Contract sprayers treat small, steep or wet fields where a tractor can't go. They need a crop-spraying hexacopter that two people carry from a van, unfold, fly all day and hose down at night. It flies 1.5 to 3 m above the crop, follows the ground by itself, and shows the pilot what lies ahead. Between flights the crew renews liquid and energy in the field. They wear gloves and have no tools at hand. The air is at 0 to 40 °C, with dust, spray drift and crop chemicals.

The crews already own chargers and battery packs, so the aircraft must take that pack. It has 14 cells, 51.8 V, 18 Ah and 6.4 kg. Its upright body is 204 × 82 × 240 mm, with a guide groove in each narrow side and sockets for blade contacts under an overhanging head.

| Item | Target or limit |
|---|---|
| Yearly volume | 10,000 |
| Liquid carried | 20 L, 20 kg |
| Mass with battery, without liquid | 27.5 kg at most |
| Take-off mass | 47.5 kg at most |
| Hover at 47.5 kg | 9 minutes, at about 6.2 kW |
| Full thrust, made and borne | 132 N at each rotor |
| Spray flow | at least 3 L/min |
| Hard landing or bounce | 3 g, down or up, with a full load |
| Folded, for the van's rack | 1,250 × 700 × 800 mm at most |
| Renewing liquid and battery | no tools, under 2 minutes |
| Factory cost without battery | aim: 3,000 dollars |

**Design reasoning**

## What the numbers ask for

At 47.5 kg the aircraft weighs 466 N, so each rotor hovers at 78 N. Full thrust is 6 × 132 = 792 N, or 1.7 times the weight. The pack holds 51.8 × 18 = 932 Wh, and 9 minutes at 6.2 kW uses all of it. A drained pack drops the aircraft, so the flight board must be programmed to land it by itself when a fifth of the charge is left. That leaves 9 × 0.8 = 7.2 minutes of hover, and a test must show whether a fifth is enough.

Three load cases size the structure:

- full thrust at the end of an arm
- a 3 g landing: 1,400 N on the legs
- a 3 g bounce that throws the full tank, about 21.5 kg, upward: 633 N

## Folding six long arms into a van rack

The propeller comes first. Ideal hover power for an 838 mm disc is 78^1.5 / √(2 × 1.225 × 0.55) ≈ 590 W, or 3.5 kW for six. That leaves 43% of the 6.2 kW for losses. Discs this large need side arms of 668 and 684 mm from fold to motor. The closest axes are 851 mm apart, so the tips pass 13 mm apart in plan, with their arms 34 mm apart in height.

| Choice | Alternative | Why it loses |
|---|---|---|
| 838 mm propellers | 762 mm | 10% more power: 6.5 minutes of hover, not 7.2 |
| Front arms fold back above, rear arms forward below | all on one level | both pairs fold onto the same lines, 220 mm off centre, and would collide |
| Nose and tail arms fold down | sideways | a motor reaches 490 mm off centre; 350 is allowed |
| Tank in the middle, battery behind | the reverse | 20 kg at 139 mm trims the aircraft by 27 N·m as it empties; at 15 mm it is 3 N·m |
| Tank lifts out | fixed tank | the crew would have to fill it on the aircraft |
| Aluminium tube | carbon tube | saves 0.65 kg on arms and beams, at several times the price |

The side arms sit 134 mm apart in height, front above rear, and the rear arms' folded blades lie between them. Two box beams therefore climb 18° toward the nose. The frame's ends are alike when turned over, so one cross-member casting serves both. That saves a large die.

## A fold that carries lift

A side arm brings 132 N × 684 mm = 90 N·m to its fold. A pin alone would rattle. The arm's knuckle nests in a half-round tongue, and a threaded sleeve with a 5° cone wedges the two together. Nine turns of 2 mm draw the sleeve back 18 mm, clear of the 15 mm of tongue that it covers. It can run on 5 mm as the parts wear.

The arm tube is 35 × 1.5 mm. Where it leaves the knuckle it sees 132 × 592 / 1,268 mm³ = 62 MPa. 6061-T6 yields at 240 but endures only about 97, less once anodised, so the tube needs a fatigue test.

Folded side arms snap behind rubber lips. The nose and tail arms must not drop on a hand, so two squeezed washers hold them with an estimated 14 N·m, against 5.5 N·m of weight. How much is left once they have set in a hot van must be tested.

## Rotors and yaw

Full thrust takes an estimated 5.4 N·m at 3,200 rpm, or 1.8 kW at the shaft. The bought 100 × 15 mm frameless outrunner is rated at 2.4 kW and 5 N·m, with 6 N·m at peak, so full thrust is for seconds only. At 75 rpm/V it needs 5.4 / 0.127 = 42.5 A in a phase; its peak torque takes 47 A. Two 6001 bearings carry the shaft.

Drag alone yaws weakly: 5.4 / 132 = 0.041 m of lever. The front rotors lean 6° in the sense of their own drag, which adds 0.93 m × sin 6° = 0.097 m.

## Liquid, from tank to tip

The tank drops between the beams onto two spigots, and its outlets close by themselves when it is lifted. A sprung loop on each beam snaps over an ear on the tank's shoulder and takes 316 N in a bounce. Even with hinged ends, an 8 × 3 mm bar across the loop would see about 90 MPa; moist glass-filled nylon bears about 100. That is too close, so the bar is 12 mm high: 90 × (8 / 12)² = 40 MPa.

Filled with 20.0 L, the aircraft would take off at 31.7 + 20.0 = 51.7 kg. A dip tube welded into the filler neck therefore stops the fill at an estimated 15.8 L: once the liquid covers its mouth, the air above is shut in and the tube fills to the lip.

Eight size 01 tips pass 8 × 0.4 × √(4/3) = 3.7 L/min at 4 bar. Four pumps of 1.5 L/min feed one side arm each. A fill of 15.8 L lasts 4.3 minutes, within one battery.

## Legs that meet 3 g

Each leg is 20 × 1.5 mm tube. Its foot stands up to 101 mm out from the mouth of its socket. With 350 N on each of four legs, that gives 94 MPa; if two legs land first, 188 MPa, where the tube yields at 240. A sideways push adds bending that must still be worked out.

The folded tail motor's guard hangs 44 mm above level ground, as crews unfold it in steep fields. Legs 40 mm shorter would save about 40 g, but leave it only 4 mm.

## Pieces at ten thousand aircraft a year

| Pieces | Material | Process, and what it asks |
|---|---|---|
| Cross-members, arm roots, knuckles, motor bases, clamps, feet, bells, leg sockets, flight case, controller lids | aluminium A380 | die casting; drafted walls, cutting only at fits, holes and threads |
| Beams, arm tubes, legs, skids, braces, spray stems and bars | aluminium 6061-T6 | sawn stock, drilled in jigs, anodised |
| Blades, tank latches, guides, clips, tee shells, lock sleeves, bulkhead | PA6-GF30 | injection moulding |
| Battery cradle | PA6-GF30 V0 | injection moulding |
| Motor guards | PA6 | injection moulding; tough when hit |
| Covers, potting shells | PC-ABS V0 | injection moulding |
| Tank | HDPE | rotational moulding; closed shape with its handle, openings cut later |
| Tank cap | PP | moulded, then threaded |
| Motor shafts | stainless steel 303 | turned, journal ground |

The motors' stators and magnet rings, the pumps, flowmeter, radar, camera, antennas, nozzle tips and dip tube are bought.

## Leads, hoses and hosing down

Hover draws 120 A and full thrust 245 A. The pack drops onto blades at the rear cross-member, above the power board. Two heavy pairs run through the beams to a second board in the nose. Arm leads pass through the middle of each fold, in braid and grommets. Spray hoses run outside the arms, where a leak shows. The power, spray and controller boards are potted, and the flight board hangs on gel mounts in a sealed case.

## Assembly and service

Beams and cross-members go together first, then landing gear, radar, boards and pumps. Each arm is built on the bench, pinned to its root and plugged in at the body. Covers, blades, tank and battery follow. A damaged arm comes off with its hinge pin, once its sleeve, plugs and hose are undone. To stow, the rear arms fold before the front ones.

## Check against the brief

| Target | Verdict |
|---|---|
| 10,000 a year | to be tested in production; the shaped parts come from dies and moulds |
| 20 L, 20 kg | **missed**: the tank holds an estimated 20.0 L, but only 15.8 kg may be flown |
| 27.5 kg without liquid | **missed**: about 31.7 kg |
| 47.5 kg take-off | to be weighed; even with that reduced fill, 31.7 + 15.8 kg leaves no margin |
| 9 minutes of hover | **missed**: 7.2 minutes, as 9 would drain the pack and a fifth is kept for landing; the power is to be tested |
| 132 N a rotor | to be tested; above the motor's continuous torque, so how long its windings bear it at 40 °C must be worked out |
| 3 L/min | to be tested; 3.7 if 4 bar reaches the tips |
| 3 g | to be tested; the legs stay below yield in a straight landing, a sideways push must be worked out, the battery latch's screws must be worked out for 6.4 × 3 × 9.81 = 188 N, the latches and the tank's ears need a pull test |
| Folded size | met: about 1,095 × 600 × 760 mm, within 1,250 × 700 × 800 |
| No tools, 2 minutes | no tools: met, as latches and cap work by hand; time, in gloves, to be tested |
| The crews' pack | size: met, 204 × 82 mm in a cradle of at least 206 × 84; contacts to be tried |
| Carried by two | to be tried; 31.7 / 2 = 15.9 kg each |
| Following the ground, view ahead | to be tested; the radar reads from 1.5 m, the lowest height flown, so one that reads closer may be needed |
| Dust, chemicals, hosing down | to be tested; the vented motors need sealed bearings, not specified yet, and the covers another plastic if chemicals crack PC-ABS |
| 3,000 dollars | not costed; aluminium tube, one cross-member die and shared arm parts serve it |

The mass is the main weakness, and carbon tubes would recover only 0.65 of the 4.2 kg. The rest must be sought in the castings, motors and pumps; failing that, will the buyer take 15.8 kg a flight? Until then the dip tube holds the fill to that, and its length must be corrected once an aircraft has been weighed. The edges of the side arms' tongues are next: an estimated 115 MPa at full thrust, where A380 yields at about 160, so they need a fatigue test. The buyer must also agree to the shorter hover: 7.2 minutes, or less if the test asks for a larger landing reserve.

I have yet to shed the weight, which the model below still carries, or get the buyer's answer on the fill, and to get one on the hover; release waits for all of these and for the other work and tests named above.

design.py (build123d, millimetres) builds the pieces and their assembly, and ends with product, the parts list, where each made piece names the folder of its shop programs. Its other words: bodies: what moves as one, the first standing still; joins: how the copies of a body hold; joints: a tree, each at 0 in the pose drawn; stops: copies that meet at the end of a range; order: each copy with the way it comes from, and how far; show: about six seconds of the product at work; bends: pressed aside as the other moves; limbs: a latch, tab or flap that bends as part of its piece; carries: the load of its use; yearly: how many are made in a year; spec: the ratings, loads, sizes and flows of such a product; drives: what moves each axis; tools: tool points with their payload; balances: it walks, flies, swims or balances; harnesses: wires and cables with their ends, holds and runs, cut to length. Part 1 of 4:

FILE: design.py
"""Crop-spraying hexacopter, 20 litre class: six folding arms, a drop-in tank and a drop-in battery. The nose points to +y."""

from collections import defaultdict, namedtuple
from functools import cache
from math import asin, cos, degrees, pi, radians, sin, sqrt, tan

from build123d import *


# ---- Frame. Its two ends are alike, turned about the x axis through FRAME_Z; frame sizes are measured from there.
FRAME_Z = 567
BEAM_X, BEAM_W, BEAM_H, BEAM_WALL, BEAM_LENGTH, BEAM_SLOPE = 150, 30, 40, 1.5, 360, 18
BEAM_FACE = BEAM_X + BEAM_W / 2
BEAM_BOLT, BEAM_BOLT_OFFSET = 161, 7
BEAM_PINS, DOWEL_D = [(-150, -11.5), (-171, 9)], 6  # two spring pins across each end of a beam carry its 72 N m
PIN_OVERSIZE = 0.08
BEAM_SLEEVE_D, BRACKET_SLEEVE_D = 7.5, 6  # keep the bolts from crushing the beams
SIDE_ROOT, SIDE_SWEEP = (188, -216, -67), 20
END_ROOT = (0, -286, -33)
MEMBER_PLAN = [(40, -266), (158, -240), (180.8, -177.5), (170.5, -177.5), (170.5, -129), (129.5, -129), (129.5, -183)]
MEMBER_ROOM = [(39, -260), (60, -258.3), (116, -246), (149, -236.8), (158, -224), (172, -185), (165.5, -177.5), (133, -177.5), (131, -187.5)]  # gussets tie the side arms' outer posts into the wall
MEMBER_RIM = [(45, -3), (150, -37), (200, -37)]
MEMBER_KEEL = [(70, -73), (120, -97), (200, -97)]
MEMBER_FLOOR, MEMBER_FACE, MEMBER_PORT, MEMBER_DRAFT = 3, 185, 32, 1.3
PORT_CORE, PORT_WALL = 28, 5
SEAT_MOUTH_AT = (0, -129.7, -32)  # the top of the open end of each beam's seat
MEMBER_WINDOW, MEMBER_WINDOW_Y = (112, 60), -221
HANGER_SCREWS = [(x, z) for x in (-112, 112) for z in (-40, -72)]
LID_SCREWS = [(-60, -190), (60, -190), (-135, -238.8), (135, -238.8)]
CLIP_POST, CABLE_CLIP_REACH, BUNDLE_D = (76, -229, -56), 11, 9.5
LID_WALL, LID_CROWN = 2, 10
MAST_AT, MAST_HEIGHT = (140, 213), 96

# ---- Arm fold: x along the arm, y toward the side it folds to, z along the pin.
FLANGE_BACK, FLANGE_T, FLANGE_SCREW = -22, 6, 23
PIN_OFFSET, PIN_D, EYE_R, EYE_W, BUSH_D = 24, 6, 9, 18, 8
FORK_GAP, FORK_W, FORK_BACK, FORK_FLOOR, SEAT_FLOOR = 20.25, 35, -11, 9, 17.5
FORK_CORNER, LUG_FLANK, STOP_LEVER = 4.5, [(27, 19), (4, 31.5)], 20
HORN_FRONT, HORN_BACK, HORN_SIDES = [(7, 26), (7, 49), (3, 53.6)], [(-4, 54), (-7.5, 51), (-13, 35.6), (FLANGE_BACK, 35)], (10.5, 17.3)
NECK_START, NECK_D, NEST_DRAFT = 14, 39, 1
ROOT_MOUTH, ROOT_WAIST = 44, 11  # the bore's diameter at the flange, and the x where it is narrowest
TONGUE_END, TONGUE_D, TONGUE_CONE, TAKE_UP = 55, 50, 5, 5  # the sleeve can run on by TAKE_UP, which closes 0.44 of radius
TONGUE_EDGE, TONGUE_ROOT = [(12, 14), (60, 3)], 2  # the tongue's flanks reach past the arm's axis, and are rounded into the fork
ROOT_RIBS = (-102, -86, -70, 0, 70, 86, 102)
SLEEVE_START, SLEEVE_LENGTH, SLEEVE_D = 40, 52, 57
THREAD_START, THREAD_D, THREAD_PITCH, SLEEVE_TURNS = 60, 45, 2, 9
KNUCKLE_END = SLEEVE_START + SLEEVE_LENGTH
TUBE_D, TUBE_WALL, TUBE_START, TUBE_END = 35, 1.5, 30, -108
TUBE_KEY_X, TUBE_KEY_D = -145.5, 5  # pegs in the motor base and its clamp enter the tube
GLUE_GAP, TUBE_GLUE_GAP = 0.1, 0.3  # on the diameter: round a turned part, and round stock tube
RIVET_X, RIVET_D, RIVET_SPREAD = 46, 4.1, 50  # two rivets set each motor's roll and back the glue up
FRONT_ROLL = 6
FRICTION_T = 1.4  # squeezed by a fifth, two washers hold the nose or tail fold with about 14 N m against the arm's 5.5
SIDE_FOLD, END_FOLD = 90 + SIDE_SWEEP, 90
REACH = {"Front": 684, "Rear": 668, "Short": 402}

# ---- Motor base: the origin is where the arm's axis meets the motor's.
BASE_BACK, BASE_W, BASE_SPLIT, TRAY_TOP, DECK_Z, DECK_T, PEDESTAL_D = -190, 58, 0.5, 32, 45, 3, 80
TRAY_MID, TRAY_LENGTH, TRAY_FLOOR = -126, 126, 21
CLAMP_SCREWS, CLAMP_T, CLAMP_BOSS, CLAMP_BAND_R = [(x, y) for x in (-165, -122) for y in (-24, 24)], 4, 12, 27.5
ESC_SIZE, ESC_Z = (116, 46), 24
ESC_SCREWS = [(x, y) for x in (-53, 53) for y in (-18, 18)]
ESC_LID_TOP = 44
THERMAL_PAD, THERMAL_PAD_X = 40, TRAY_MID - 2
GUARD_D, GUARD_BOTTOM, GUARD_SHOULDER, GUARD_TOP, GUARD_WALL, GUARD_KEEL = 124, -33, 22, 46, 1.8, (96, 60)
GUARD_SCREWS = [(29, -15), (29, 15)]
GUARD_DRAINS, DRAIN_D = (-20, 20), 4  # at both edges of the floor, as the front motors lean
GUARD_RIBS, GUARD_RIM = (-90, -45, 45, 90), 5
LAMP_AT, LAMP_LEAN, LAMP_SOCKET = (53.5, 0, -6), 14, 6
STEM_X, STEM_TOP, STEM_SOCKET, STEM_PIN_Z = -92, -23, 24, -36

# ---- Motor, from the deck upward: a 100 x 15 outrunner on two 6001 bearings
FOOT_D, FOOT_PCD, HUB_D, HUB_TOP, LEAD_X, LEAD_SLOT = 84, 50, 35, 30, -29, (11, 22, 4)
BEARING_BORE, BEARING_D, BEARING_W, BEARING_SPACE = 12, 28, 8, 12
JOURNAL_D, BEARING_SEAT = BEARING_BORE + 0.01, BEARING_D - 0.02  # m5 and N7
SPACER_TUBES = {"Bearing spacer": (BEARING_D, 2), "Shaft spacer": (16, 1.5)}
STATOR_D, STATOR_H, STATOR_Z, STATOR_SLOTS, AIR_GAP = 100, 15, 13, 36, 0.4
RING_D, RING_H, RING_Z = 108, 22, 9
BELL_D, BELL_SKIRT, BELL_TOP, BELL_BORE = 113, 25, 40, JOURNAL_D - 0.03
BELL_WEB, BELL_ROOT = [(10, 35.5), (20, 37.5), (44, 37.5)], 4  # the web thickens toward the hub, where the rotor bends it at every turn
SHAFT_HEAD, SHAFT_THREAD, SHAFT_TAIL = 16, 10, -14
BEARING_TOP = 2 * BEARING_W + BEARING_SPACE
PHASE_PLUG_Z = 18  # in the pedestal

# ---- Propeller, 33 x 9 inch. Rows: radius, leading edge, trailing edge, thickness, share of the pitch, rise.
# Its thick, slightly cambered sections untwist little, and stand steeper by BLADE_SET. At 3,200 rpm a rotor gives 131 N moist and 137 N dry, for about 5.4 N m.
PROP_PITCH, PIVOT_R, PIVOT_D, ROOT_D, ROOT_T, WASHER_T, CLAMP_W, CLAMP_PLATE = 229, 30, 10, 26, 6, 1, 28, 4
BLADE_ROWS = [(62, 15, -15, 5.6, 0, 0), (76, 19, -23, 5.6, 0.25, 0), (95, 24, -35, 5.6, 0.65, 0.5), (125, 26, -47, 5.6, 1, 1), (165, 26, -47, 5.4, 1, 1.5),
              (230, 24, -40, 5, 1, 2), (300, 21, -32, 4.3, 1, 2.5), (370, 16, -24, 3.2, 1, 3), (405, 12, -17, 2.3, 1, 3.5), (419, 7, -13, 1.6, 1, 4)]
BLADE_NECK, BLADE_LAND, BLADE_CAMBER, BLADE_SET = 12, 0.9, 0.03, 5.4
BLADE_FOLD = 180 - degrees(asin((BLADE_NECK + CLAMP_W / 2 - 0.3) / PIVOT_R))
SPRING_T, SPRING_FREE, SPRING_GAP = 0.5, 1.15, 0.8  # the disc spring under each blade presses with 230 N
CLAMP_H = CLAMP_PLATE + WASHER_T + (ROOT_T + SPRING_GAP) / 2

# ---- Spray bars
HOSE_D, HOSE_CLIP_RUN = 8, 405.8
BAR_D, BAR_WALL, BAR_Z, NOZZLES_X = 16, 1, -253, (-272, -4)
NOZZLE_SEAT, NOZZLE_SOCKET, NOZZLE_PORT_X, NOZZLE_PORT_Z, NOZZLE_BOTTOM, NOZZLE_GAP, FITTING_H = 10, 28, 15, 17, -14, 0.8, 10

# ---- Landing gear
LEG_D, LEG_WALL, LEG_SPLAY, LEG_RAKE = 20, 1.5, 9.5, 6
SKID_X, SKID_Z, SKID_LENGTH, FOOT_Y = 250.73, 17, 616, 157.26
PAD_LENGTH, PAD_END = 58, 5
BRACE_Z = 237
TEE_WALL, TEE_LENGTH, TEE_BRANCH, TEE_FLOOR, TEE_BOLT, TEE_FLATS, TEE_SPLIT = 3, 38, 38, 14, 27, 28, 0.25
TEE_STUB, TEE_STUB_D = 23, 18
SOCKET_FLOOR, SOCKET_MOUTH, SOCKET_BOLT, SOCKET_PAD, SOCKET_W, SOCKET_BOLTS = 36, 76, 58, 7, 20, (-14, 14)
CHEEK_T, CHEEK_BACK, CLEVIS_TOP, CLEVIS_FLOOR = 4, BEAM_W + 4.4, 22, -27.5
CLIP_Y, CLIP_T, CLIP_FOOT, CLIP_JAW, PAD_BOLTS = 122, 14, 12, 5.5, (-11, 11)
LIP_D, LIP_BITE = 8, 2.2  # rubber cords in the jaws of the stowage clips
RADAR_D, RADAR_H, RADAR_DROP, RADAR_PCD = 130, 118, 19, 54

# ---- Tank, from its floor upward
TANK_Z, TANK_WALL, TANK_SEAM = 266, 3, 15
TANK_FRONT = [(28, 22), (60, 0), (125, 0), (125, 374), (160, 374), (160, 408), (72, 474)]
TANK_SIDE = [(-90, -60), (88, -60), (88, 95), (120, 125), (120, 440), (96, 520), (70, 520), (-90, 396)]
TANK_NECK_AT, TANK_NECK_LEAN, TANK_NECK_D, TANK_NECK_H, TANK_NECK_PITCH, TANK_MOUTH = (-114, TANK_SEAM, 442.5), degrees(asin(3 / 5)), 68, 24, 2, 50
CAP_SKIRT, CAP_THREAD_END, CAP_ROOF, CAP_BORE = -18.5, -2.5, 1.5, 65.8  # from the lip of the neck
DIP_TUBE_D, DIP_TUBE_WALL, DIP_TUBE_TOP, DIP_TUBE_LENGTH = 45, 2, 2, 137  # full to the lip, the tank then holds about 15.8 L
TANK_FEET, OUTLETS, OUTLET_D, FUNNEL_D = [(-92, -52), (92, -52), (-71, 68), (71, 68)], [(-95, 38), (95, 38)], 32, 30
RAIL_X, RAIL_SPAN, GROOVE_DEPTH, TANK_PLAY = 58, (-138, 17), 14, 2  # two rails run in grooves of the tank's front, which keeps it from going in turned round
SEAM_RIB_W, SEAM_RIB_H = 24, 6
BEADS_Z, BEAD_SIZE, BEAD_DEPTH = (135, 215, 295), (210, 36), 10  # keep the back from bulging
HANDLE_Z, HANDLE_D, HAND_ROOM, HAND_FLOOR = 458, 26, 124, 410  # over the centre of gravity
SPIGOT_D, SPIGOT_FOOT, SPIGOT_TOP, SEAL_Z, COUPLING_Z, COUPLING_LENGTH = 14, -6.5, 18, 10, -14, 112
SADDLE_FLATS = 23
BREATHER_AT, BREATHER_D = (0, 14, 4), 5
GUIDE_Y, GUIDE_W, GUIDE_LENGTH, GUIDE_SCREWS = 20, 32, 90, (-28, 84)
EAR_W, EAR_TIP, EAR_SPAN, EAR_CORNER = 28, 177, (382, 398), 6  # an ear on the seam of each shoulder takes a latch

# ---- Tank latch: x outward from the face of the beam, y from the tank's seam, z as in the frame
LEAF_W, LEAF_T, LEAF_OFFSET, LEAF_ROOT, LEAF_SWING = 67, 3, 1.5, 14, 10
SOLE_SPAN, SOLE_SCREWS, SOLE_PEGS, PEG_D, PEG_HOLE = (-5, 9), [(-24, 5), (24, 5)], [(-14, 3), (14, 3)], 4.2, 4.5
LOOP_W, LOOP_BOTTOM, LOOP_GAP, LOOP_BAR = 37, 18, 1.5, 12  # the loop passes the guide's outer fins; the tank can rise by LOOP_GAP, within the reach of its seals
LOOP_TOP = TANK_Z + EAR_SPAN[1] + LOOP_GAP - FRAME_Z
KNEE_W, TAB_W, TAB_LENGTH, TAB_LEAN = 49, 26, 30, 30

# ---- Battery and its cradle, in frame sizes
BATTERY_W, BATTERY_T, BATTERY_Y, BATTERY_FLOOR, BATTERY_H = 204, 82, -139, -190, 240
CRADLE_TOP, CRADLE_WALL, CRADLE_DRAFT = -98, 2.5, 0.6
CONTACT_Y, CONTACT_SIZE = -201, (70, 20)
CONTACT_SCREWS, CONTACT_SEAL_Z, BLADE_W, BLADE_H, BLADE_PLAY = [(-46, -14), (46, -14)], 7.5, 10, 18, 1
BLADE_T, POCKET_ROOF = 1.5, LID_CROWN + BLADE_H + 1.5  # the cradle carries the pack, clear of the blades' tips
KEY_Y, KEY_CREST, KEY_W, KEY_TOP, KEY_PLAY = -163, 96.5, 5.5, -34, 0.25  # two tapered keys run in the pack's sides, and centre it before the blades meet
CRADLE_RIBS = [BATTERY_Y + y for y in (-15, 0, 15)]
LATCH_Y, LATCH_LEDGE, LATCH_SOLE, LATCH_SCREWS = -226, 44, 3, [(-7, -240), (7, -240)]
COVER_FACE, COVER_WALL = 272, 2
REAR_OUTLINE = [(87, -193), (87, -82), (70, -73.5)]
REAR_EARS = [(x, z) for x in (-95, 95) for z in (-180, -110)]
GAUGE_SCREWS, GAUGE_BOSS = [(-6, -112), (6, -112)], 6

# ---- Nose, in frame sizes
NOSE_OUTLINE = [(128, -79), (136, -22), (166, 13), (166, 36), (150, 36), (45, -1)]
NOSE_EARS = [(-140, -58), (140, -58), (-157, -11), (157, -11)]
BULKHEAD_OUTLINE = [(118, -162), (124, -84), (149, -66), (146, -32), (168, -16), (168, 26), (122, 26), (122, 80), (98, 80), (70, 20)]
BULKHEAD_T = 3
PUMPS_X, PUMP_Z, PUMP_SCREWS, PUMP_INLET_Y = (-87, -29, 29, 87), -109, [(-22, -20), (22, 20)], 25
METER_Z, METER_SCREWS = -147, (-58, 58)
INLET_BORE, INLET_SEAL_Z, INLET_CORD = 12, -29, 2.5  # each pump's inlet floats 0.3 in the flowmeter, on an O-ring
CAMERA_Z, CAMERA_SCREWS = -34, (-43, 43)

# ---- Boards: outline, screws and sockets in each board's own frame
BOARD_T, POWER_T, BOARD_POST = 1.6, 2, 7
POWER_Z, POWER_OUTLINE, POWER_SCREWS = -135, [(76, -50), (76, 48), (40, 48), (40, 130)], [(x, y) for x in (-70, 70) for y in (-44, 42)] + [(0, 42)]
SPRAY_Z, SPRAY_SIZE, SPRAY_SCREWS = -38, (236, 70), [(x, y) for x in (-113, 113) for y in (-30, 30)] + [(-22, 30), (22, 30)]
FLIGHT_SIZE, FLIGHT_Z, FLIGHT_SCREWS = (108, 58), 18, [(x, y) for x in (-49, 49) for y in (-24, 24)]
CASE_SIZE, CASE_H, CASE_SCREWS = (118, 68), 35, [(x, y) for x in (-64, 64) for y in (-16, 16)]
DAMPER_H, INERTIA_PLATE = 8, (86, 50, 3)  # board and plate, 150 g, hang on four dampers of 0.6 N/mm: 20 Hz, half of the rotors' 41
MAT_SIZE, MAT_CORNER, MAT_T, MAT_SQUEEZED, VENT_AT = (CASE_SIZE[0] + 22, CASE_SIZE[1] + 2), 10, 2, 1.6, (0, 10)
ESC_PADS = {"J1": (42, 0), "J2": (53, 0), "J3": (47, -10)}
ESC_CANS, ESC_COIL, ESC_CLAMP = [(27.6, y) for y in (-16.2, -5.4, 5.4, 16.2)] + [(38.4, -16.2), (38.4, 16.2)], (-43, 11), (48.5, 10.6)
CAN_D, COIL_BODY, SMB_BODY, SMC_BODY = 10, (6, 6, 3.6), (4.6, 4, 2.5), (7.2, 6.2, 2.5)
SUPPLY_PINS, SUPPLY_HOLE, PHASE_PINS, PHASE_HOLE, TRUNK_PINS, TRUNK_HOLE = (3.3, -3.3), 2.8, (5.4, 0, -5.4), 2.3, (-5.45, 5.45), 6.2
ESC_LEADS = [*((ESC_PADS["J1"][0], y, 4.6) for y in SUPPLY_PINS), (ESC_PADS["J1"][0] - 5, 0, 3.5), *((ESC_PADS["J2"][0], y, 3.7) for y in PHASE_PINS), (*ESC_PADS["J3"], 3)]
BLADE_NETS, BLADE_PITCH, BLADE_TAILS, BLADE_PIN_Y, BLADE_HOLE = [*5 * ["VBAT"], None, *5 * ["GND"], "PACK"], 4.8, (-4.5, 0, 4.5), 122, 1.8  # None: the barrier
BLADE_PINS = [(BLADE_PITCH * (k - 5.5), net) for k, net in enumerate(BLADE_NETS)]
ARM_SIGNALS, TRUNK_SIGNALS = ("CANH", "CANL", "BACKUP"), ("CANH", "CANL", "BACKUP", "+12VG", "LEVEL", "BMS")
FLIGHT_LINK, SENSOR_LINK = ("+12VF", "CANH", "CANL", "BACKUP", "GND"), ("+12VB", "AUXH", "AUXL", "USB+", "USB-", "GND")
RADAR_LINK, METER_LINK = ("+12VR", "AUXH", "AUXL", "GND"), ("+12VM", "AUXH", "AUXL", "GND")
CAMERA_LINK, GAUGE_LINK = ("+12VC", "USB+", "USB-", "GND"), ("+12VG", "LEVEL", "GND")
POWER_SOCKETS = {"J11": (-42, -14), "J12": (0, -14), "J13": (42, -14), "J21": (-42, 8), "J22": (0, 8), "J23": (42, 8), "J2": (-20, 13), "J3": (20, 13), "J4": (0, -36), "J9": (-20, 32)}
SPRAY_SOCKETS = {"J11": (48, 0), "J12": (0, 0), "J13": (-48, 0), "J21": (48, 20), "J22": (0, 20), "J23": (-48, 20), "J2": (98, 2), "J3": (-98, 2), "J9": (98, 20),
                 "J5": (-8, -20), "J6": (8, -20), "J7": (-46, -20), "J8": (-32, 17), "J10": (-16, 17), **{f"J3{n}": (-x, -20) for n, x in enumerate(PUMPS_X, 1)}}
POWER_CANS, POWER_CLAMP, SPRAY_CANS = [(-58, 26), (58, 26)], (-60, -30), [(-100, 22)]
SPRAY_COILS = {"+12VF": (-65, 22), "+12VB": (-65, 2), "+12VA": (-60, -20), "+12VR": (80, 22)}
FLIGHT_SOCKETS = {"J1": (7.5, 24), "J6": (-6.5, 24), "J2": (-39, 16), "J3": (39, 16), "J4": (-34, -21), "J5": (34, -21)}
SOCKET_ROOMS = {(16, 8.4): "J11 J12 J13", (21, 10.6): "J2 J3", (9, 8.4): "J4 J21 J22 J23 J31 J32 J33 J34", (11, 8.4): "J5 J6 J7", (9.8, 12.8): "J8 J9 J10"}
POT_UNDER, POT_COVER, POT_MARGIN, SHELL_WALL = 2, 5, 1.2, 1.5
SHELL_RIM = BOARD_T + POT_COVER + 0.6
COLLAR_D, COLLAR_BORE = 10.2, 8  # 1 mm of play on each post takes up the scatter of two mouldings
PILOT = 2.4  # for 2.9 thread-forming screws in plastics

# ---- Mouldings and die castings
SHUT_OFF = 3.5  # the lean of an edge along which the two halves of a tool shut on each other
RIB_ROOT = 1  # the radius at the foot of a rib; where two walls meet it is half the wall

X, Y, Z = Vector(1, 0, 0), Vector(0, 1, 0), Vector(0, 0, 1)
ON_BASE = (Align.CENTER, Align.CENTER, Align.MIN)
CUT, KEEP = Mode.SUBTRACT, Mode.INTERSECT
TURNED_OVER = Rot(180, 0, 0)


# ======== Features that many pieces share

def mirrored(half):
    """The whole outline from its right half."""
    return [*half, *((-u, v) for u, v in reversed(half))]


def outline(points, radius=0, plane=Plane.XY, inset=0):
    with BuildSketch(plane) as sketch:
        Polygon(*points, align=None)
        if radius:
            fillet(sketch.vertices(), radius)
        if inset:
            offset(amount=-inset, kind=Kind.INTERSECTION)
    return sketch.sketch


def panel(at, length, width, radius, plane=Plane.XY):
    with BuildSketch(plane) as sketch, Locations(at):
        RectangleRounded(length, width, radius)
    return sketch.sketch


def notch_edge(half, root, mouth):
    """The right edge of a notch, from its mouth to its root; it opens by the angle that the mould shuts at."""
    return [(half + abs(mouth - root) * tan(radians(SHUT_OFF)), mouth), (half, root)]


def level(z):
    return Plane.XY.offset(z)


def across(y):
    """The plane with x and z as its axes."""
    return Plane.XZ.offset(-y)


def peg(at, way, length, diameter, draft=0, mode=Mode.ADD):
    """A round boss or pin that narrows by its draft along the way."""
    with Locations(Plane(Vector(at), z_dir=way)):
        if draft:
            Cone(diameter / 2, diameter / 2 - length * tan(radians(draft)), length, align=ON_BASE, mode=mode)
        else:
            Cylinder(diameter / 2, length, align=ON_BASE, mode=mode)


def bore(at, way, depth, diameter, draft=0):
    peg(at, way, depth, diameter, draft, CUT)


def cross_hole(at, way, diameter, reach=25):
    bore(Vector(at) - way * reach, way, 2 * reach, diameter)


Drilling = namedtuple("Drilling", "at way depth diameter finish", defaults=[""])  # finish: tap or ream
PITCHES = {3: 0.5, 4: 0.7, 5: 0.8, 10: 1}


def drilled(blank, holes):
    """The blank with its holes; a tap's drill runs on for two and a half pitches."""
    with BuildPart() as piece:
        add(blank)
        for at, way, depth, diameter, finish in holes:
            bore(at, way, depth, diameter)
            if finish == "tap":
                bore(at, way, depth + 2.5 * PITCHES[diameter], diameter - PITCHES[diameter])
    return piece.part


def block(xs, ys, zs, mode=Mode.ADD):
    with Locations([(sum(xs) / 2, sum(ys) / 2, sum(zs) / 2)]):
        Box(*(abs(b - a) for a, b in (xs, ys, zs)), mode=mode)


def turned(points, mode=Mode.ADD):
    """A profile of (radius, z) about z."""
    revolve(outline(points, plane=Plane.XZ), Axis.Z, mode=mode)


def right_through(sketch, mode=KEEP):
    extrude(sketch, 600, both=True, mode=mode)


def edges_at(builder, axis, place):
    """The edges that lie in the plane square to the axis at that place."""
    return [edge for edge in builder.edges() if all(abs((edge @ t).dot(axis.direction) - place) < 0.001 for t in (0, 0.5, 1))]


def upright_joins(builder):
    """The upright corners that the last feature makes with what was there."""
    return [edge for edge in builder.edges(Select.NEW) if edge.bounding_box().size.Z > 15]


def round_of(count, diameter, start=45):
    return [(diameter / 2 * cos(radians(start + 360 * k / count)), diameter / 2 * sin(radians(start + 360 * k / count))) for k in range(count)]


def spot(place, *point):
    return (place * Pos(*point)).position


def heading(place, way):
    return spot(place, way) - place.position


def leaning(angle):
    """Upward, and toward -x by the angle."""
    return Vector(-sin(radians(angle)), 0, cos(radians(angle)))


# ======== Where the links lie

REAR = Pos(0, 0, FRAME_Z)
FRONT = REAR * TURNED_OVER
ROOT_PLACES = {1: Pos(SIDE_ROOT) * Rot(0, 0, -SIDE_SWEEP),
               -1: Pos(-SIDE_ROOT[0], *SIDE_ROOT[1:]) * Rot(0, 0, 180 + SIDE_SWEEP) * TURNED_OVER,
               0: Pos(END_ROOT) * Rot(0, 0, -90) * Rot(-90, 0, 0)}
PORT_WAYS = {1: X, -1: -X, 0: -Y}
FLANGE_SCREWS = [(y, z) for y in (-FLANGE_SCREW, FLANGE_SCREW) for z in (-FLANGE_SCREW, FLANGE_SCREW)]
SLOPE = Rot(BEAM_SLOPE, 0, 0)
FOLDED_X = spot(ROOT_PLACES[1], 0, PIN_OFFSET, 0).X + PIN_OFFSET
CLIP_EYE = Vector(FOLDED_X - BEAM_FACE, 0, CLIP_Y * tan(radians(BEAM_SLOPE)) - SIDE_ROOT[2])
CLIP_LIPS = [CLIP_EYE + (sqrt(LIP_BITE * (TUBE_D + LIP_D - LIP_BITE)), CLIP_T / 2, side * ((TUBE_D + LIP_D) / 2 - LIP_BITE)) for side in (1, -1)]
FLANK = Plane(Vector(LUG_FLANK[1]) - Y * PIN_OFFSET, x_dir=Vector(LUG_FLANK[0]) - LUG_FLANK[1], z_dir=Z).location
STOP_AT = spot(Pos(0, PIN_OFFSET, 0) * Rot(0, 0, END_FOLD) * FLANK, STOP_LEVER, (DOWEL_D + PIN_OVERSIZE) / 2, 0)
SEAT_MOUTH = Plane(SEAT_MOUTH_AT, x_dir=X, z_dir=Y.rotate(Axis.X, -SHUT_OFF))
TANK_NECK = Pos(TANK_NECK_AT) * Rot(0, -TANK_NECK_LEAN, 0)


def leg_way(side, end):
    splay, rake = sin(radians(LEG_SPLAY)), sin(radians(LEG_RAKE))
    return Vector(-side * splay, -end * rake, sqrt(1 - splay ** 2 - rake ** 2))


def leg_point(side, end, run):
    return Vector(side * SKID_X, end * FOOT_Y, SKID_Z) + leg_way(side, end) * run


def leg_run(end):
    """Along a leg from the skid to the middle of the beam."""
    up = heading(SLOPE, Z)
    return (REAR.position - leg_point(1, end, 0)).dot(up) / leg_way(1, end).dot(up)


def leg_place(side, end, run):
    """On a leg: z up along it, x outward."""
    way = leg_way(side, end)
    return Plane(leg_point(side, end, run), x_dir=X * side - way * (way.X * side), z_dir=way).location


def socket_place(side, end):
    top, way = leg_point(side, end, leg_run(end)), leg_way(side, end)
    return Plane((side * BEAM_FACE, top.Y, top.Z), x_dir=X * side, z_dir=(0, way.Y, way.Z)).location


def clip_place(side, end):
    return (FRONT if end > 0 else REAR) * Pos(side * BEAM_FACE, -CLIP_Y, -CLIP_Y * tan(radians(BEAM_SLOPE))) * Rot(0, 0, 90 - 90 * side)


def beam_place(side):
    return REAR * Pos(side * BEAM_X, 0, 0) * SLOPE


def latch_place(side):
    return REAR * Pos(side * BEAM_FACE, TANK_SEAM, 0) * Rot(0, 0, 90 - 90 * side)


def lid_seat(x, y):
    """On the sloping part of the cross-member's rim, z square to it."""
    (x0, z0), (x1, z1), _ = MEMBER_RIM
    fall = (z0 - z1) / (x1 - x0)
    return Plane((x, y, z0 - (abs(x) - x0) * fall), z_dir=(fall if x > 0 else -fall, 0, 1)).location


BRACE_RUN = (BRACE_Z - SKID_Z) / leg_way(1, 1).Z
BRACE_X, BRACE_Y, _ = leg_point(1, 1, BRACE_RUN)


# ======== Frame

def member_band(floor=0, above=0):
    """Between the cross-member's keel and its rim, seen from behind."""
    return outline(mirrored([(x, z + floor) for x, z in MEMBER_KEEL] + [(x, z + above) for x, z in reversed(MEMBER_RIM)]), plane=Plane.XZ)


def member_room():
    posts = [(x, -190, 8) for x in (-112, 112)] + [(x - 1.2 * x / abs(x), y, 7.5) for x, y in LID_SCREWS]
    posts += [(*tuple(spot(ROOT_PLACES[side], FLANGE_BACK - 5.5, y, 0))[:2], 7) for side in (1, -1) for y in (-FLANGE_SCREW, FLANGE_SCREW)]
    posts += [(x, END_ROOT[1] - FLANGE_BACK + 5.5, 7.5) for x in (-FLANGE_SCREW, FLANGE_SCREW)]
    with BuildPart() as room:
        extrude(outline(mirrored(MEMBER_ROOM), 4), 100, dir=-Z, taper=MEMBER_DRAFT)
        right_through(member_band(MEMBER_FLOOR, 2))
        for x, y, top in posts:
            bore((x, y, 0), -Z, 100, top, -0.7)
        for side in (1, -1):
            bore((side * CLIP_POST[0], *CLIP_POST[1:]), -Z, 25, 6.5, -2)
        for x, y in CASE_SCREWS:
            bore((x, y + MEMBER_WINDOW_Y, -65), -Z, 10, 7, -3)
    return room.part


def member_port(side, diameter=PORT_CORE):
    """The way for an arm's leads as cast; it is bored square to the flange for its grommet"""
    with BuildPart() as port:
        peg(spot(ROOT_PLACES[side], FLANGE_BACK - 3, 0, 0) + PORT_WAYS[side] * 11, -PORT_WAYS[side], 22, diameter, 3)
    return port.part


def member_casting():
    """A gull-winged tray that carries three arms and the ends of both beams."""
    seat = -BEAM_H / 2
    under = [tuple(spot(SLOPE, 0, run, seat - 4))[1:] for run in (-120, -192.5)]
    with BuildPart() as member:
        extrude(outline(mirrored(MEMBER_PLAN), 4), 100, dir=-Z, taper=1)
        right_through(member_band())
        split(bisect_by=SEAT_MOUTH, keep=Keep.BOTTOM)
        right_through(outline([*under, (-176.5, -110), (-100, -110)], plane=Plane.YZ), CUT)
        add(member_room(), mode=CUT)
        block((-124, 124), (-MEMBER_FACE, -170), (-110, 10), CUT)
        for side in (1, -1):
            extrude(panel((side * BEAM_X, -152), BEAM_W + 0.4, 90, 2, Plane(SLOPE * Pos(0, 0, seat))), 70, dir=Z, taper=-1.5, mode=CUT)
            bore((side * MAST_AT[0], -MAST_AT[1], -93), -Z, 5, 10.6, 3)
        for side, place in ROOT_PLACES.items():
            with Locations(place * Pos(FLANGE_BACK + 10, 0, 0)):
                Box(20, 110, 110, mode=CUT)
            add(member_port(side), mode=CUT)
        extrude(panel((0, MEMBER_WINDOW_Y), *MEMBER_WINDOW, 8, level(-69)), 5, dir=-Z, taper=3, mode=CUT)
    return member.part


MEMBER_HOLES = [
    *(Drilling(spot(SLOPE, side * (BEAM_X + BEAM_BOLT_OFFSET), -BEAM_BOLT, -BEAM_H / 2 - 4), heading(SLOPE, Z), 5, 5.5) for side in (1, -1)),
    *(Drilling(spot(SLOPE, side * (BEAM_FACE + 5), *at), X * -side, BEAM_W + 11, DOWEL_D) for side in (1, -1) for at in BEAM_PINS),
    *(Drilling(spot(place, FLANGE_BACK, y, z), heading(place, -X), 12, 5, "tap") for place in ROOT_PLACES.values() for y, z in FLANGE_SCREWS),
    *(Drilling(spot(place, FLANGE_BACK, 0, 0), heading(place, -X), PORT_WALL + 1, MEMBER_PORT) for place in ROOT_PLACES.values()),
    *(Drilling((x, -MEMBER_FACE, z), -Y, 13, 4, "tap") for x, z in HANGER_SCREWS),
    *(Drilling((x, -MEMBER_FACE, z), -Y, 4, 4.5) for x, z in CONTACT_SCREWS),
    *(Drilling(lid_seat(x, y).position, heading(lid_seat(x, y), -Z), 7, 3, "tap") for x, y in LID_SCREWS),
    *(Drilling((side * CLIP_POST[0], *CLIP_POST[1:]), -Z, 7, 3, "tap") for side in (1, -1)),
    *(Drilling((x, y + MEMBER_WINDOW_Y, MEMBER_KEEL[0][1]), Z, 9.5, 3, "tap") for x, y in CASE_SCREWS)]


def make_cross_member():
    return drilled(member_casting(), MEMBER_HOLES)


def beam_holes(side):
    inward = beam_place(side).inverse()
    brackets = [(place, end, z) for place, bolts in ((socket_place, SOCKET_BOLTS), (clip_place, PAD_BOLTS)) for end in (1, -1) for z in bolts]
    holes = [Drilling((side * BEAM_BOLT_OFFSET, end * BEAM_BOLT, BEAM_H / 2), -Z, BEAM_H + 1, 5.5) for end in (1, -1)]
    holes += [Drilling((BEAM_W / 2, end * y, end * z), -X, BEAM_W + 1, DOWEL_D) for end in (1, -1) for y, z in BEAM_PINS]
    holes += [Drilling(spot(inward * place(side, end), 0, 0, z), X * -side, BEAM_W + 1, 4.5) for place, end, z in brackets]
    holes += [Drilling((side * BEAM_BOLT_OFFSET, end * BEAM_BOLT, -end * BEAM_H / 2), Z * end, 3, BEAM_SLEEVE_D + 0.1) for end in (1, -1)]
    holes += [Drilling(spot(inward * place(side, end), -BEAM_W, 0, z), X * side, 3, BRACKET_SLEEVE_D + 0.1) for place, end, z in brackets]
    holes += [Drilling(spot(inward * latch_place(side), 0, *at), X * -side, 3, size) for row, size in ((SOLE_SCREWS, 2.3), (SOLE_PEGS, PEG_HOLE)) for at in row]
    return holes + [Drilling((0, run, BEAM_H / 2), -Z, 3, 2.3) for run in GUIDE_SCREWS]


def side_beam(side):
    with BuildPart() as beam:
        Box(BEAM_W, BEAM_LENGTH, BEAM_H)
        Box(BEAM_W - 2 * BEAM_WALL, BEAM_LENGTH, BEAM_H - 2 * BEAM_WALL, mode=CUT)
    return drilled(beam.part, beam_holes(side))


def make_right_beam():
    return side_beam(1)


def make_left_beam():
    return side_beam(-1)


def make_rear_lid():
    """Closes the rear cross-member; the battery's contacts stand up through its crown."""
    plan = [(39, -263.5), (156, -238), (175, -185.5)]
    skin = mirrored(MEMBER_RIM + [(x, z + LID_WALL) for x, z in reversed(MEMBER_RIM)])
    with BuildPart() as lid:
        right_through(outline(skin, plane=Plane.XZ), Mode.ADD)
        extrude(panel((0, -222), 88, 72, 8, level(-2)), LID_CROWN + 2, dir=Z, taper=8)
        fillet(lid.edges(Select.NEW), LID_WALL / 2)
        fillet(lid.edges().group_by(Axis.Z)[-1], 2.5)
        extrude(outline(mirrored(plan), 3, level(-38)), 50, dir=Z, taper=1, mode=KEEP)
        extrude(panel((0, -222), 84.5, 68.5, 6, level(-4)), LID_CROWN + 4 - LID_WALL, dir=Z, taper=8, mode=CUT)
        fillet(edges_at(lid, Axis.Z, LID_CROWN - LID_WALL), LID_WALL / 2)
        extrude(panel((0, CONTACT_Y), CONTACT_SIZE[0] + 5.4, CONTACT_SIZE[1] + 5.4, 8, level(LID_CROWN - 1.5)), 4, dir=-Z, taper=1)
        extrude(panel((0, CONTACT_Y), CONTACT_SIZE[0] + 1.2, CONTACT_SIZE[1] + 1.2, 6.6, level(4)), 7, dir=Z, taper=0.6, mode=CUT)
        extrude(panel((0, CONTACT_Y), CONTACT_SIZE[0] + 2.6, CONTACT_SIZE[1] + 2.6, 7.3, level(4.4)), 1.5, dir=Z, taper=30, mode=CUT)
        for x, y in LATCH_SCREWS:
            peg((x, y, LID_CROWN - 1), -Z, 8, 6.5, 1)
            bore((x, y, LID_CROWN), -Z, 9, PILOT)
        for x, y in LID_SCREWS:
            cross_hole(spot(lid_seat(x, y), 0, 0, LID_WALL / 2), Z, 3.7, 4)
    return lid.part


def make_battery_latch():
    """A spring hook over the ledge of the battery's head, with a thumb tab and a post behind that saves it from overbending"""
    ledge, sole = LATCH_LEDGE - LID_CROWN + 1, LATCH_SOLE + 0.05
    hook = [(0, -1), (0, ledge), (2.5, ledge), (2.5, ledge + 1), (-0.7, ledge + 8), (-2.8, ledge + 18), (-4.8, ledge + 17.5), (-2.2, ledge + 5), (-2.2, 3.5)]
    post = [(-6.3, 3.5), (-6.3, ledge + 4), (-8.3, ledge + 4), (-8.3, sole), (-21, sole), (-21, -1)]
    with BuildSketch(Plane.YZ) as profile:
        Polygon(*hook, *post, align=None)
        for corner, radius in ((hook[1], 0.6), (hook[-1], 1.8), (post[0], 1.8), (post[3], 1.5)):
            fillet(profile.vertices().sort_by_distance(corner)[0], radius)
    with BuildPart() as latch:
        extrude(profile.sketch, 13, dir=X, taper=0.6)
        extrude(outline([(-8, ledge), (-20.5, sole - 1), (-8, sole - 1)], plane=Plane.YZ), 0.8, dir=X)
        fillet(latch.edges(Select.NEW).filter_by_position(Axis.X, 0.7, 0.9), RIB_ROOT)
        mirror(about=Plane.YZ)
        split(bisect_by=Plane.XY, keep=Keep.TOP)
        for x, y in LATCH_SCREWS:
            bore((x, y - LATCH_Y, 0), Z, LATCH_SOLE + 1, 3.2)
    return latch.part


def cradle_back(z):
    """The y of the drafted inner face of the cradle's back."""
    return 3 - MEMBER_FACE - abs(z - CRADLE_TOP) * tan(radians(CRADLE_DRAFT))


def battery_keys(grown=0):
    """Pointed at the top; grown by the play, they are the grooves of the pack."""
    with BuildPart() as keys:
        extrude(panel((KEY_CREST + 6, KEY_Y), 12 + 2 * grown, KEY_W + 2 * grown, 2, level(BATTERY_FLOOR)), KEY_TOP - BATTERY_FLOOR + 8 * grown, dir=Z, taper=CRADLE_DRAFT)
        if not grown:
            right_through(outline([(KEY_Y + y, z) for y, z in mirrored([(5, BATTERY_FLOOR), (5, KEY_TOP - 20), (0.6, KEY_TOP)])], plane=Plane.YZ))
            right_through(outline([(KEY_CREST, KEY_TOP - 14), (BATTERY_W / 2 + 1, KEY_TOP), (KEY_CREST, KEY_TOP)], plane=Plane.XZ), CUT)
            block((BATTERY_W / 2 + 3, BATTERY_W), (KEY_Y - 9, KEY_Y + 9), (BATTERY_FLOOR, CRADLE_TOP), CUT)
        mirror(about=Plane.YZ)
    return keys.part


def make_battery_cradle():
    """The cup that the battery drops into; its back is the bulkhead of the power board."""
    depth, bottom = CRADLE_TOP - BATTERY_FLOOR, BATTERY_FLOOR - 3
    back = [(103, bottom), (105, CRADLE_TOP), (122, CRADLE_TOP), (120, -32), (100, -32), (80, -68)]
    with BuildPart() as plate:
        extrude(outline(mirrored(back), plane=across(-MEMBER_FACE)), 4, dir=Y)
        right_through(outline([(-MEMBER_FACE - 1, bottom - 1), *((cradle_back(z), z) for z in (bottom - 1, CRADLE_TOP, 0)), (-MEMBER_FACE - 1, 0)], plane=Plane.YZ))
    with BuildPart() as gussets:
        for side in (1, -1):
            extrude(panel((side * (BATTERY_W + 4 + CRADLE_WALL) / 2, 32.5 - MEMBER_FACE), CRADLE_WALL, 63, 0.9, level(CRADLE_TOP)), 63, dir=Z, taper=CRADLE_DRAFT)
        right_through(outline([(y - MEMBER_FACE, z + CRADLE_TOP) for y, z in ((0, 0), (65, 0), (65, 2), (27, 54), (7, 62), (0, 62))], plane=Plane.YZ))
        add(plate.part.split(level(CRADLE_TOP)))
        fillet(upright_joins(gussets), CRADLE_WALL / 2)
    with BuildPart() as cradle:
        extrude(panel((0, BATTERY_Y), BATTERY_W + 4 + 2 * CRADLE_WALL, BATTERY_T + 4 + 2 * CRADLE_WALL, 10, level(CRADLE_TOP)), depth + 3, dir=-Z, taper=CRADLE_DRAFT)
        fillet(cradle.edges().group_by(Axis.Z)[0], 3)
        for y in CRADLE_RIBS:
            extrude(panel((0, y), BATTERY_W + 17, 3.6, 1.3, level(CRADLE_TOP)), depth, dir=-Z, taper=CRADLE_DRAFT)
            fillet(upright_joins(cradle), RIB_ROOT)
        add([plate.part, gussets.part])
        for x in (-RAIL_X, 0, RAIL_X):  # the tank slides down these
            extrude(panel((x, TANK_SIDE[0][0] - TANK_PLAY - 5), 12, 10, 1.3, level(CRADLE_TOP)), depth, dir=-Z, taper=CRADLE_DRAFT)
        extrude(panel((0, BATTERY_Y), BATTERY_W + 4, BATTERY_T + 4, 10 - CRADLE_WALL, level(CRADLE_TOP)), depth, dir=-Z, taper=CRADLE_DRAFT, mode=CUT)
        add(battery_keys())
        floor = cradle.faces().filter_by(Axis.Z).sort_by_distance((0, BATTERY_Y, BATTERY_FLOOR))[0]
        fillet([*floor.edges(), *(edge for edge in upright_joins(cradle) if edge.center().Z < CRADLE_TOP)], CRADLE_WALL / 2)
        for x, z in [(x, y + POWER_Z) for x, y in POWER_SCREWS] + REAR_EARS:
            peg((x, -MEMBER_FACE, z), -Y, BOARD_POST, 7, 1)
            bore((x, -MEMBER_FACE - BOARD_POST, z), Y, 8.5, PILOT)
        for x, z in HANGER_SCREWS:
            bore((x, -MEMBER_FACE, z), Y, 3, 4.5)
        for x in (-60, 60):  # drains
            bore((x, BATTERY_Y, BATTERY_FLOOR), -Z, 3, 6, 2)
        for x, y in GAUGE_SCREWS:
            peg((x, y, bottom), -Z, GAUGE_BOSS, 7, 1)
            bore((x, y, bottom - GAUGE_BOSS), Z, GAUGE_BOSS + 1.5, PILOT)
    return cradle.part


def rear_cover_body(inset):
    with BuildPart() as body:
        extrude(outline(mirrored(REAR_OUTLINE), 7, across(-MEMBER_FACE), inset), COVER_FACE - MEMBER_FACE - inset, dir=-Y, taper=1.5)
        fillet(body.edges().group_by(Axis.Y)[0], 4 - inset)
        for z, width, height, proud in ((-171, 156, 26, 5), (-98, 104, 20, 2)):
            extrude(panel((0, z), width - 2 * inset, height - 2 * inset, 5 - inset, across(inset - COVER_FACE)), proud, dir=-Y, taper=15)
    return body.part


def rear_lead_ways():
    """Notches for the leads, and to pass the horns of the arm root"""
    with BuildPart() as ways:
        extrude(outline(mirrored(notch_edge(56, -256, -180)), plane=level(-81)), 12, dir=Z)
        extrude(outline(mirrored(notch_edge(18.5, -COVER_FACE - 0.3, -250)), plane=level(-84)), 14, dir=Z)
        extrude(outline(mirrored(notch_edge(4, -222, -180)), plane=level(-196)), 9, dir=Z)
    return ways.part


def make_rear_cover():
    with BuildPart() as cover:
        add(rear_cover_body(0))
        for x, z in REAR_EARS:
            extrude(panel((x * 0.97, z), 18, 12, 4, across(-MEMBER_FACE - BOARD_POST)), 2, dir=-Y, taper=2)
            cross_hole((x, -MEMBER_FACE, z), Y, 3.2)
        add(rear_cover_body(COVER_WALL), mode=CUT)
        add(rear_lead_ways(), mode=CUT)
    return cover.part

def make_bulkhead():
    """Hangs under the front cross-member, and carries the spray board, the pumps and the flowmeter"""
    back, crest, (low, high) = MEMBER_FACE - BULKHEAD_T, TANK_SIDE[3][0] - GROOVE_DEPTH + TANK_PLAY, RAIL_SPAN
    behind = NOSE_EARS + [(x + u, PUMP_Z + v) for x in PUMPS_X for u, v in PUMP_SCREWS] + [(x, METER_Z) for x in METER_SCREWS]
    with BuildPart() as plate:
        extrude(outline(mirrored(BULKHEAD_OUTLINE), 3, across(MEMBER_FACE)), BULKHEAD_T, dir=-Y, taper=2)
        for x in (-119.5, 119.5):
            extrude(panel((x, -21), 2.8, 196, 1.2, across(back)), 18, dir=-Y, taper=1)
            fillet(plate.edges(Select.LAST).group_by(Axis.Y)[-1], RIB_ROOT)
        for x in (-RAIL_X, RAIL_X):
            extrude(panel((x, (low + high) / 2), 4, high - low, 1.2, across(back)), back - crest, dir=-Y, taper=0.6)
            fillet(plate.edges(Select.LAST).group_by(Axis.Y)[-1], RIB_ROOT)
        for z, length in ((-157, 222), (-80, 239), (10, 239)):
            extrude(panel((0, z), length, 2.4, 1, across(back)), 4, dir=-Y, taper=2)
            fillet([edge for edge in edges_at(plate, Axis.Y, back) if abs(edge.center().Z - z) < 2 and edge.bounding_box().size.X > 20], BULKHEAD_T / 4)
        right_through(outline([(crest - 1, high - 24), (crest + 14, high + 1), (crest - 1, high + 1)], plane=Plane.YZ), CUT)
        for x, z in behind:
            peg((x, back, z), -Y, 5, 7, 1)
            cross_hole((x, back, z), Y, PILOT)
        for x, y in SPRAY_SCREWS:
            peg((x, MEMBER_FACE, y + SPRAY_Z), Y, BOARD_POST, 7, 1)
            bore((x, MEMBER_FACE + BOARD_POST, y + SPRAY_Z), -Y, 8.5, PILOT)
        for x in PUMPS_X:
            bore((x, MEMBER_FACE, PUMP_Z), -Y, BULKHEAD_T, 41, 2)
        for x, z in HANGER_SCREWS:
            cross_hole((x, back, -z), Y, 4.5)
    return plate.part


def nose_body(inset):
    plan = [(190, 170), (190, 228), (120, 262), (56, COVER_FACE)]
    side = [(170, -100), (226, -100), (COVER_FACE + 12, -62), (COVER_FACE + 12, 60), (170, 60)]
    with BuildPart() as body:
        extrude(outline(mirrored(NOSE_OUTLINE), 7, across(MEMBER_FACE), inset), 95, dir=Y, taper=1.5)
        for profile in (outline(mirrored(plan), 12, inset=inset), outline(side, 6, Plane.YZ, inset)):
            right_through(profile)
            if inset == COVER_WALL:
                fillet(body.edges(Select.NEW), COVER_WALL / 2)
    return body.part


def nose_lead_ways():
    """Notches for the leads, and to pass the horns of the arm root"""
    with BuildPart() as ways:
        extrude(outline(mirrored([*notch_edge(126, 240, 180), (50, 257)]), plane=level(-8)), 48, dir=Z)
        extrude(outline(mirrored(notch_edge(18.5, COVER_FACE + 0.3, 250)), plane=level(-14.5)), 54.5, dir=Z)
        for x in (0, *PUMPS_X):
            extrude(outline([(x + u, y) for u, y in mirrored(notch_edge(7, 236, 180))], plane=level(-82)), 9, dir=Z)
    return ways.part


def make_nose_cover():
    with BuildPart() as cover:
        add(nose_body(0))
        for x, z in NOSE_EARS:
            extrude(panel((x * 0.965, z), 22, 11, 4, across(MEMBER_FACE)), 2.5, dir=Y, taper=2)
            cross_hole((x, MEMBER_FACE, z), Y, 3.2)
        add(nose_body(COVER_WALL), mode=CUT)
        add(nose_lead_ways(), mode=CUT)
        for x in CAMERA_SCREWS:
            peg((x, COVER_FACE - 1, CAMERA_Z), -Y, 7, 6.5, 1)
            cross_hole((x, COVER_FACE, CAMERA_Z), Y, PILOT)
        bore((20, COVER_FACE, CAMERA_Z), -Y, 3, 12, 2)
    return cover.part


def case_casting():
    """A finned hood over the flight board"""
    length, width = CASE_SIZE
    with BuildPart() as case:
        extrude(panel((0, 0), length, width, 7), CASE_H, dir=Z, taper=2)
        fillet(case.edges().group_by(Axis.Z)[-1], 3)
        for x, y in CASE_SCREWS:
            extrude(panel((x * 0.96, y), 14, 10, 3), 3, dir=Z, taper=3)
            bore((x, y, 0), Z, 3, 3.6, 2)
        extrude(panel((0, 0), length - 4, width - 4, 5), CASE_H - 2, dir=Z, taper=2.5, mode=CUT)
        for k in range(-7, 8):
            extrude(panel((7 * k, 0), 2.4, width - 12, 1, level(CASE_H)), 5, dir=Z, taper=3)
        for x, y in FLIGHT_SCREWS:
            peg((x, y, FLIGHT_Z + DAMPER_H), Z, CASE_H - FLIGHT_Z - DAMPER_H - 1, 7.5, -3)
    return case.part


CASE_HOLES = [Drilling((x, y, FLIGHT_Z + DAMPER_H), Z, 5.3, 3, "tap") for x, y in FLIGHT_SCREWS]


def make_flight_case():
    return drilled(case_casting(), CASE_HOLES)


def mat_hole(ref):
    """Where the lead of a socket of the flight board passes the case's floor."""
    x, y = FLIGHT_SOCKETS[ref]
    return (x, 2 - y) if ref in ("J1", "J6") else (x + (13.5 if x > 0 else -12), -y)


MAT_HOLES = [*((mat_hole(ref), 4 if ref in ("J1", "J6") else 1.4) for ref in FLIGHT_SOCKETS), *((at, 3.2) for at in CASE_SCREWS), (VENT_AT, 5)]


def make_case_gasket():
    """The floor of the flight case: it seals the rim, and its holes stretch over the plugs and close on the leads"""
    with BuildPart() as gasket:
        extrude(panel((0, 0), *MAT_SIZE, MAT_CORNER), MAT_T, dir=Z)
        for at, diameter in MAT_HOLES:
            cross_hole(at, Z, diameter)
    return gasket.part


def make_inertia_plate():
    """Stuck to the back of the flight board with insulating tape; it tunes the dampers"""
    with BuildPart() as plate:
        Box(*INERTIA_PLATE)
    return plate.part


def make_stowage_clip():
    """A post with a fork; the folded arm snaps in behind its two rubber lips."""
    cx, cz, r = CLIP_EYE.X, CLIP_EYE.Z, TUBE_D / 2
    post = [(-1, -19), (CLIP_FOOT + 1, -19), (CLIP_FOOT + 1, 18), (20, 32), (cx - 4, cz - r - 1), (cx - r + 1, cz - 9), (-1, 40)]
    pocket = [(2.8, 15), (CLIP_FOOT - 3.6, 15), (17.5, 33.5), (cx - 8.5, cz - r - 3.5), (cx - r - 0.5, cz - 14), (2.8, 39.5)]
    mouth = [(cx, cz - r), (cx + 15, cz - r), (cx + 25, cz - r - 4), (cx + 25, cz + r + 4), (cx + 15, cz + r), (cx, cz + r)]
    with BuildSketch(Plane.XZ) as shape:
        Polygon(*post, align=None)
        with Locations(*((lip.X, lip.Z) for lip in CLIP_LIPS)):
            Circle(LIP_D / 2 + 2.8)
        with Locations((cx, cz)):
            Circle(r + CLIP_JAW)
            Rectangle(20, TUBE_D + 2 * CLIP_JAW, align=(Align.MIN, Align.CENTER))
            Circle(r, mode=CUT)
        Polygon(*mouth, align=None, mode=CUT)
    with BuildPart() as clip:
        extrude(shape.sketch, CLIP_T / 2, dir=Y, taper=1)
        extrude(outline(pocket, 1.5, across(CLIP_T / 2)), CLIP_T / 2 - 1.5, dir=-Y, taper=1, mode=CUT)
        for z, height in ((0, 14), (-16, 2.2)):
            extrude(panel((CLIP_FOOT / 2, z), CLIP_FOOT - 5.6, height, 1, across(CLIP_T / 2)), CLIP_T / 2 - 1.5, dir=-Y, taper=1, mode=CUT)
        for lip in CLIP_LIPS:
            bore(lip, -Y, CLIP_T / 2, LIP_D - 0.2, 1)
        mirror(about=Plane.XZ)
        block((-5, 0), (-10, 10), (-30, 60), CUT)
        block((CLIP_FOOT, 15), (-10, 10), (-30, 17), CUT)
        for z in PAD_BOLTS:
            cross_hole((0, 0, z), X, 4.5)
    return clip.part


def make_tank_guide():
    """Sits on the sloping beam; the tank's shoulder rests on its level top, and its two fins take the rib of the tank's seam between them."""
    top, deck = TANK_Z + TANK_FRONT[3][1] - FRAME_Z, SLOPE * Pos(0, 0, BEAM_H / 2)
    first, last = GUIDE_SCREWS
    foot = [tuple(spot(deck, 0, run, z))[1:] for run, z in ((first - 9, 0), (last + 8, 0), (last + 8, 3), (first - 8, 3))]
    with BuildPart() as guide:
        for side in (1, -1):
            extrude(panel((0, TANK_SEAM + side * (SEAM_RIB_W / 2 + TANK_PLAY + 1)), 2 * (BEAM_X - TANK_FRONT[2][0] - TANK_PLAY), 3.4, 1.2), 62, dir=Z, taper=0.6)
        right_through(outline(mirrored([(25, 0), (25, 42), (14, 60.7)]), plane=Plane.XZ))
        extrude(panel((0, GUIDE_Y), GUIDE_W, GUIDE_LENGTH, 7), top, dir=Z, taper=1)
        fillet(upright_joins(guide), RIB_ROOT)
        fillet(guide.edges().group_by(Axis.Z)[-1], 4)
        extrude(outline(foot, plane=Plane.YZ), 10, both=True)
        fillet(guide.edges(Select.NEW).group_by(Axis(deck))[-1], RIB_ROOT)
        for y in (-22, 22):
            extrude(panel((0, GUIDE_Y + y), GUIDE_W - 5, 41.5, 4.5), top - 2.5, dir=Z, taper=0.8, mode=CUT)
        fillet(edges_at(guide, Axis.Z, top - 2.5), 1.5)
        split(bisect_by=Plane(deck), keep=Keep.TOP)
        for run in GUIDE_SCREWS:
            bore(spot(deck, 0, run, 1.5) - Z * 4, Z, 8, 4.2)
    return guide.part


def latch_face(depth=0):
    """The (x, z) of the latch's inner face, or of a layer that deep in it, from the sole to the tip of the tab."""
    leaf, knee = LEAF_OFFSET + depth, LOOP_TOP + LOOP_BAR
    tip = Vector(LEAF_OFFSET, 0, knee) + leaning(-TAB_LEAN) * TAB_LENGTH + leaning(-TAB_LEAN - 90) * depth
    return [*((depth, z) for z in SOLE_SPAN), (leaf, LEAF_ROOT), (leaf, knee - depth * tan(radians(TAB_LEAN / 2))), (tip.X, tip.Z)]


def latch_profile():
    inner, outer = latch_face(), latch_face(LEAF_T)
    with BuildSketch(Plane.XZ) as profile:
        Polygon(*outer, *reversed(inner), align=None)
        fillet([profile.vertices().sort_by_distance(corner)[0] for corner in inner[2:-1] + outer[1:-1]], 5)
    return profile.sketch


def make_tank_latch():
    """A sprung loop that snaps over the tank's ear, and takes its pull in line with its legs; the flared tab leads the ear in, and a thumb pushes it off"""
    (_, bottom), *_, (_, knee), (_, top) = latch_face(LEAF_T)
    edge = [(LEAF_W / 2, bottom), (LEAF_W / 2, LOOP_BOTTOM), (KNEE_W / 2, knee), (TAB_W / 2, top)]
    with BuildPart() as latch:
        extrude(latch_profile(), LEAF_W, both=True)
        extrude(outline(mirrored(edge), 5, Plane.YZ), TAB_LENGTH, dir=X, taper=1, mode=KEEP)
        extrude(panel((0, (LOOP_BOTTOM + LOOP_TOP) / 2), LOOP_W, LOOP_TOP - LOOP_BOTTOM, 3, Plane.YZ.offset(LEAF_OFFSET)), LEAF_T, dir=X, mode=CUT)
        for y, z in SOLE_PEGS:
            peg((0, y, z), -X, 2 * BEAM_WALL, PEG_D, 1)
        chamfer(latch.edges().group_by(Axis.X)[0], 0.6)
        for y, z in SOLE_SCREWS:
            bore((0, y, z), X, LEAF_T, 3.6)
    return latch.part


# ======== Arms

def fork_core():
    with BuildPart() as core:
        extrude(outline([(FORK_BACK + 2, -9.3), (13, -9.8), (13, 9.8), (FORK_BACK + 2, 9.3)], plane=across(FORK_FLOOR)), 30, dir=Y)
    return core.part


def stop_horns():
    """Carry the pin that the lug of the nose or tail arm comes to rest on"""
    (inner, outer), tip = HORN_SIDES, HORN_FRONT[0][0] + 1
    with BuildPart() as horns:
        extrude(outline([(FLANGE_BACK, 30), *HORN_FRONT, *HORN_BACK]), outer, dir=Z)
        right_through(outline([(FLANGE_BACK, inner), (tip, inner + 0.6), (tip, outer - 0.6), (FLANGE_BACK, outer)], plane=Plane.XZ))
        mirror(about=Plane.XY)
    return horns.part


def root_ribs():
    """Taper from the flange to the sleeve; those along the tongue's edges carry the rotor's lift."""
    end = SLEEVE_START - TAKE_UP
    stations = [(FLANGE_BACK + FLANGE_T, 29.6, 5), (end - 12, 28.6, 3.8), (end, 25.2, 3.2)]
    with BuildPart() as ribs:
        for angle in ROOT_RIBS:
            turn = Rot(angle, 0, 0)
            loft([panel((-(22.5 + top) / 2, 0), top - 22.5, width, 1, Plane(turn * Plane.YZ.offset(x).location)) for x, top, width in stations], ruled=True)
    return ribs.part


def tongue_opening():
    """The way the knuckle swings out; outside it, the tongue's edges run straight up into the root"""
    (start, _), (end, _) = TONGUE_EDGE
    with BuildPart() as opening:
        extrude(outline([(start, -0.2), (end, -2), (end, 40), (start, 40)]), 30, both=True)
        right_through(outline([(start, -19.7), (end, -20.6), (end, 20.6), (start, 19.7)], TONGUE_ROOT, Plane.XZ))
        extrude(outline([*TONGUE_EDGE, (end, 40), (start, 40)]), 32, both=True)
    return opening.part


def root_bore():
    """Narrows from the flange to the waist, and opens from there as the nest of the knuckle"""
    nest = lambda x: NECK_D / 2 + 0.05 + (x - NECK_START) * tan(radians(NEST_DRAFT))
    mouth = lambda x: ROOT_MOUTH / 2 - (x - FLANGE_BACK) * tan(radians(SHUT_OFF))
    wall = [(x, mouth(x)) for x in (FLANGE_BACK, ROOT_WAIST - 3)] + [(x, nest(x)) for x in (ROOT_WAIST, TONGUE_END)]
    with BuildPart() as room:
        revolve(outline([(FLANGE_BACK, 0), *wall, (TONGUE_END, 0)], plane=Plane.XY.rotated((45, 0, 0))), Axis.X)
    return room.part


@cache
def root_casting(horns):
    face = FLANGE_BACK + FLANGE_T
    cone = lambda x: TONGUE_D / 2 - (x - SLEEVE_START) * tan(radians(TONGUE_CONE))
    cheek = [(face, 10), (EYE_R, 11), (EYE_R, PIN_OFFSET + 4), (4, PIN_OFFSET + EYE_R), (face, PIN_OFFSET + EYE_R + 1)]
    with BuildPart() as root:
        extrude(outline(cheek), 25, both=True)
        fillet(root.edges().filter_by(Axis.Z).filter_by_position(Axis.X, 0, 20).filter_by_position(Axis.Y, PIN_OFFSET, 40), 7)
        right_through(outline([(face, -18.3), (12, -17.8), (12, 17.8), (face, 18.3)], plane=Plane.XZ))
        extrude(panel((2.5, 0), 65, 60, 7, Plane.YZ.offset(FLANGE_BACK)), FLANGE_T, dir=X, taper=2)
        revolve(outline([(face, 0), (face, 27.5), (face + 2, 26.6), *((x, cone(x)) for x in (SLEEVE_START - TAKE_UP, TONGUE_END)), (TONGUE_END, 0)]), Axis.X)
        add(root_ribs())
        add(root_bore(), mode=CUT)
        add(tongue_opening(), mode=CUT)
        add(fork_core(), mode=CUT)
        if horns:
            add(stop_horns())
        extrude(panel((PIN_OFFSET + 3.5, 0), 6, 29, 2.5, Plane.YZ.offset(FLANGE_BACK)), 8, dir=X, taper=3, mode=CUT)
        for y, z in FLANGE_SCREWS:
            bore((FLANGE_BACK, y, z), X, FLANGE_T, 5.9, 2)
    return root.part
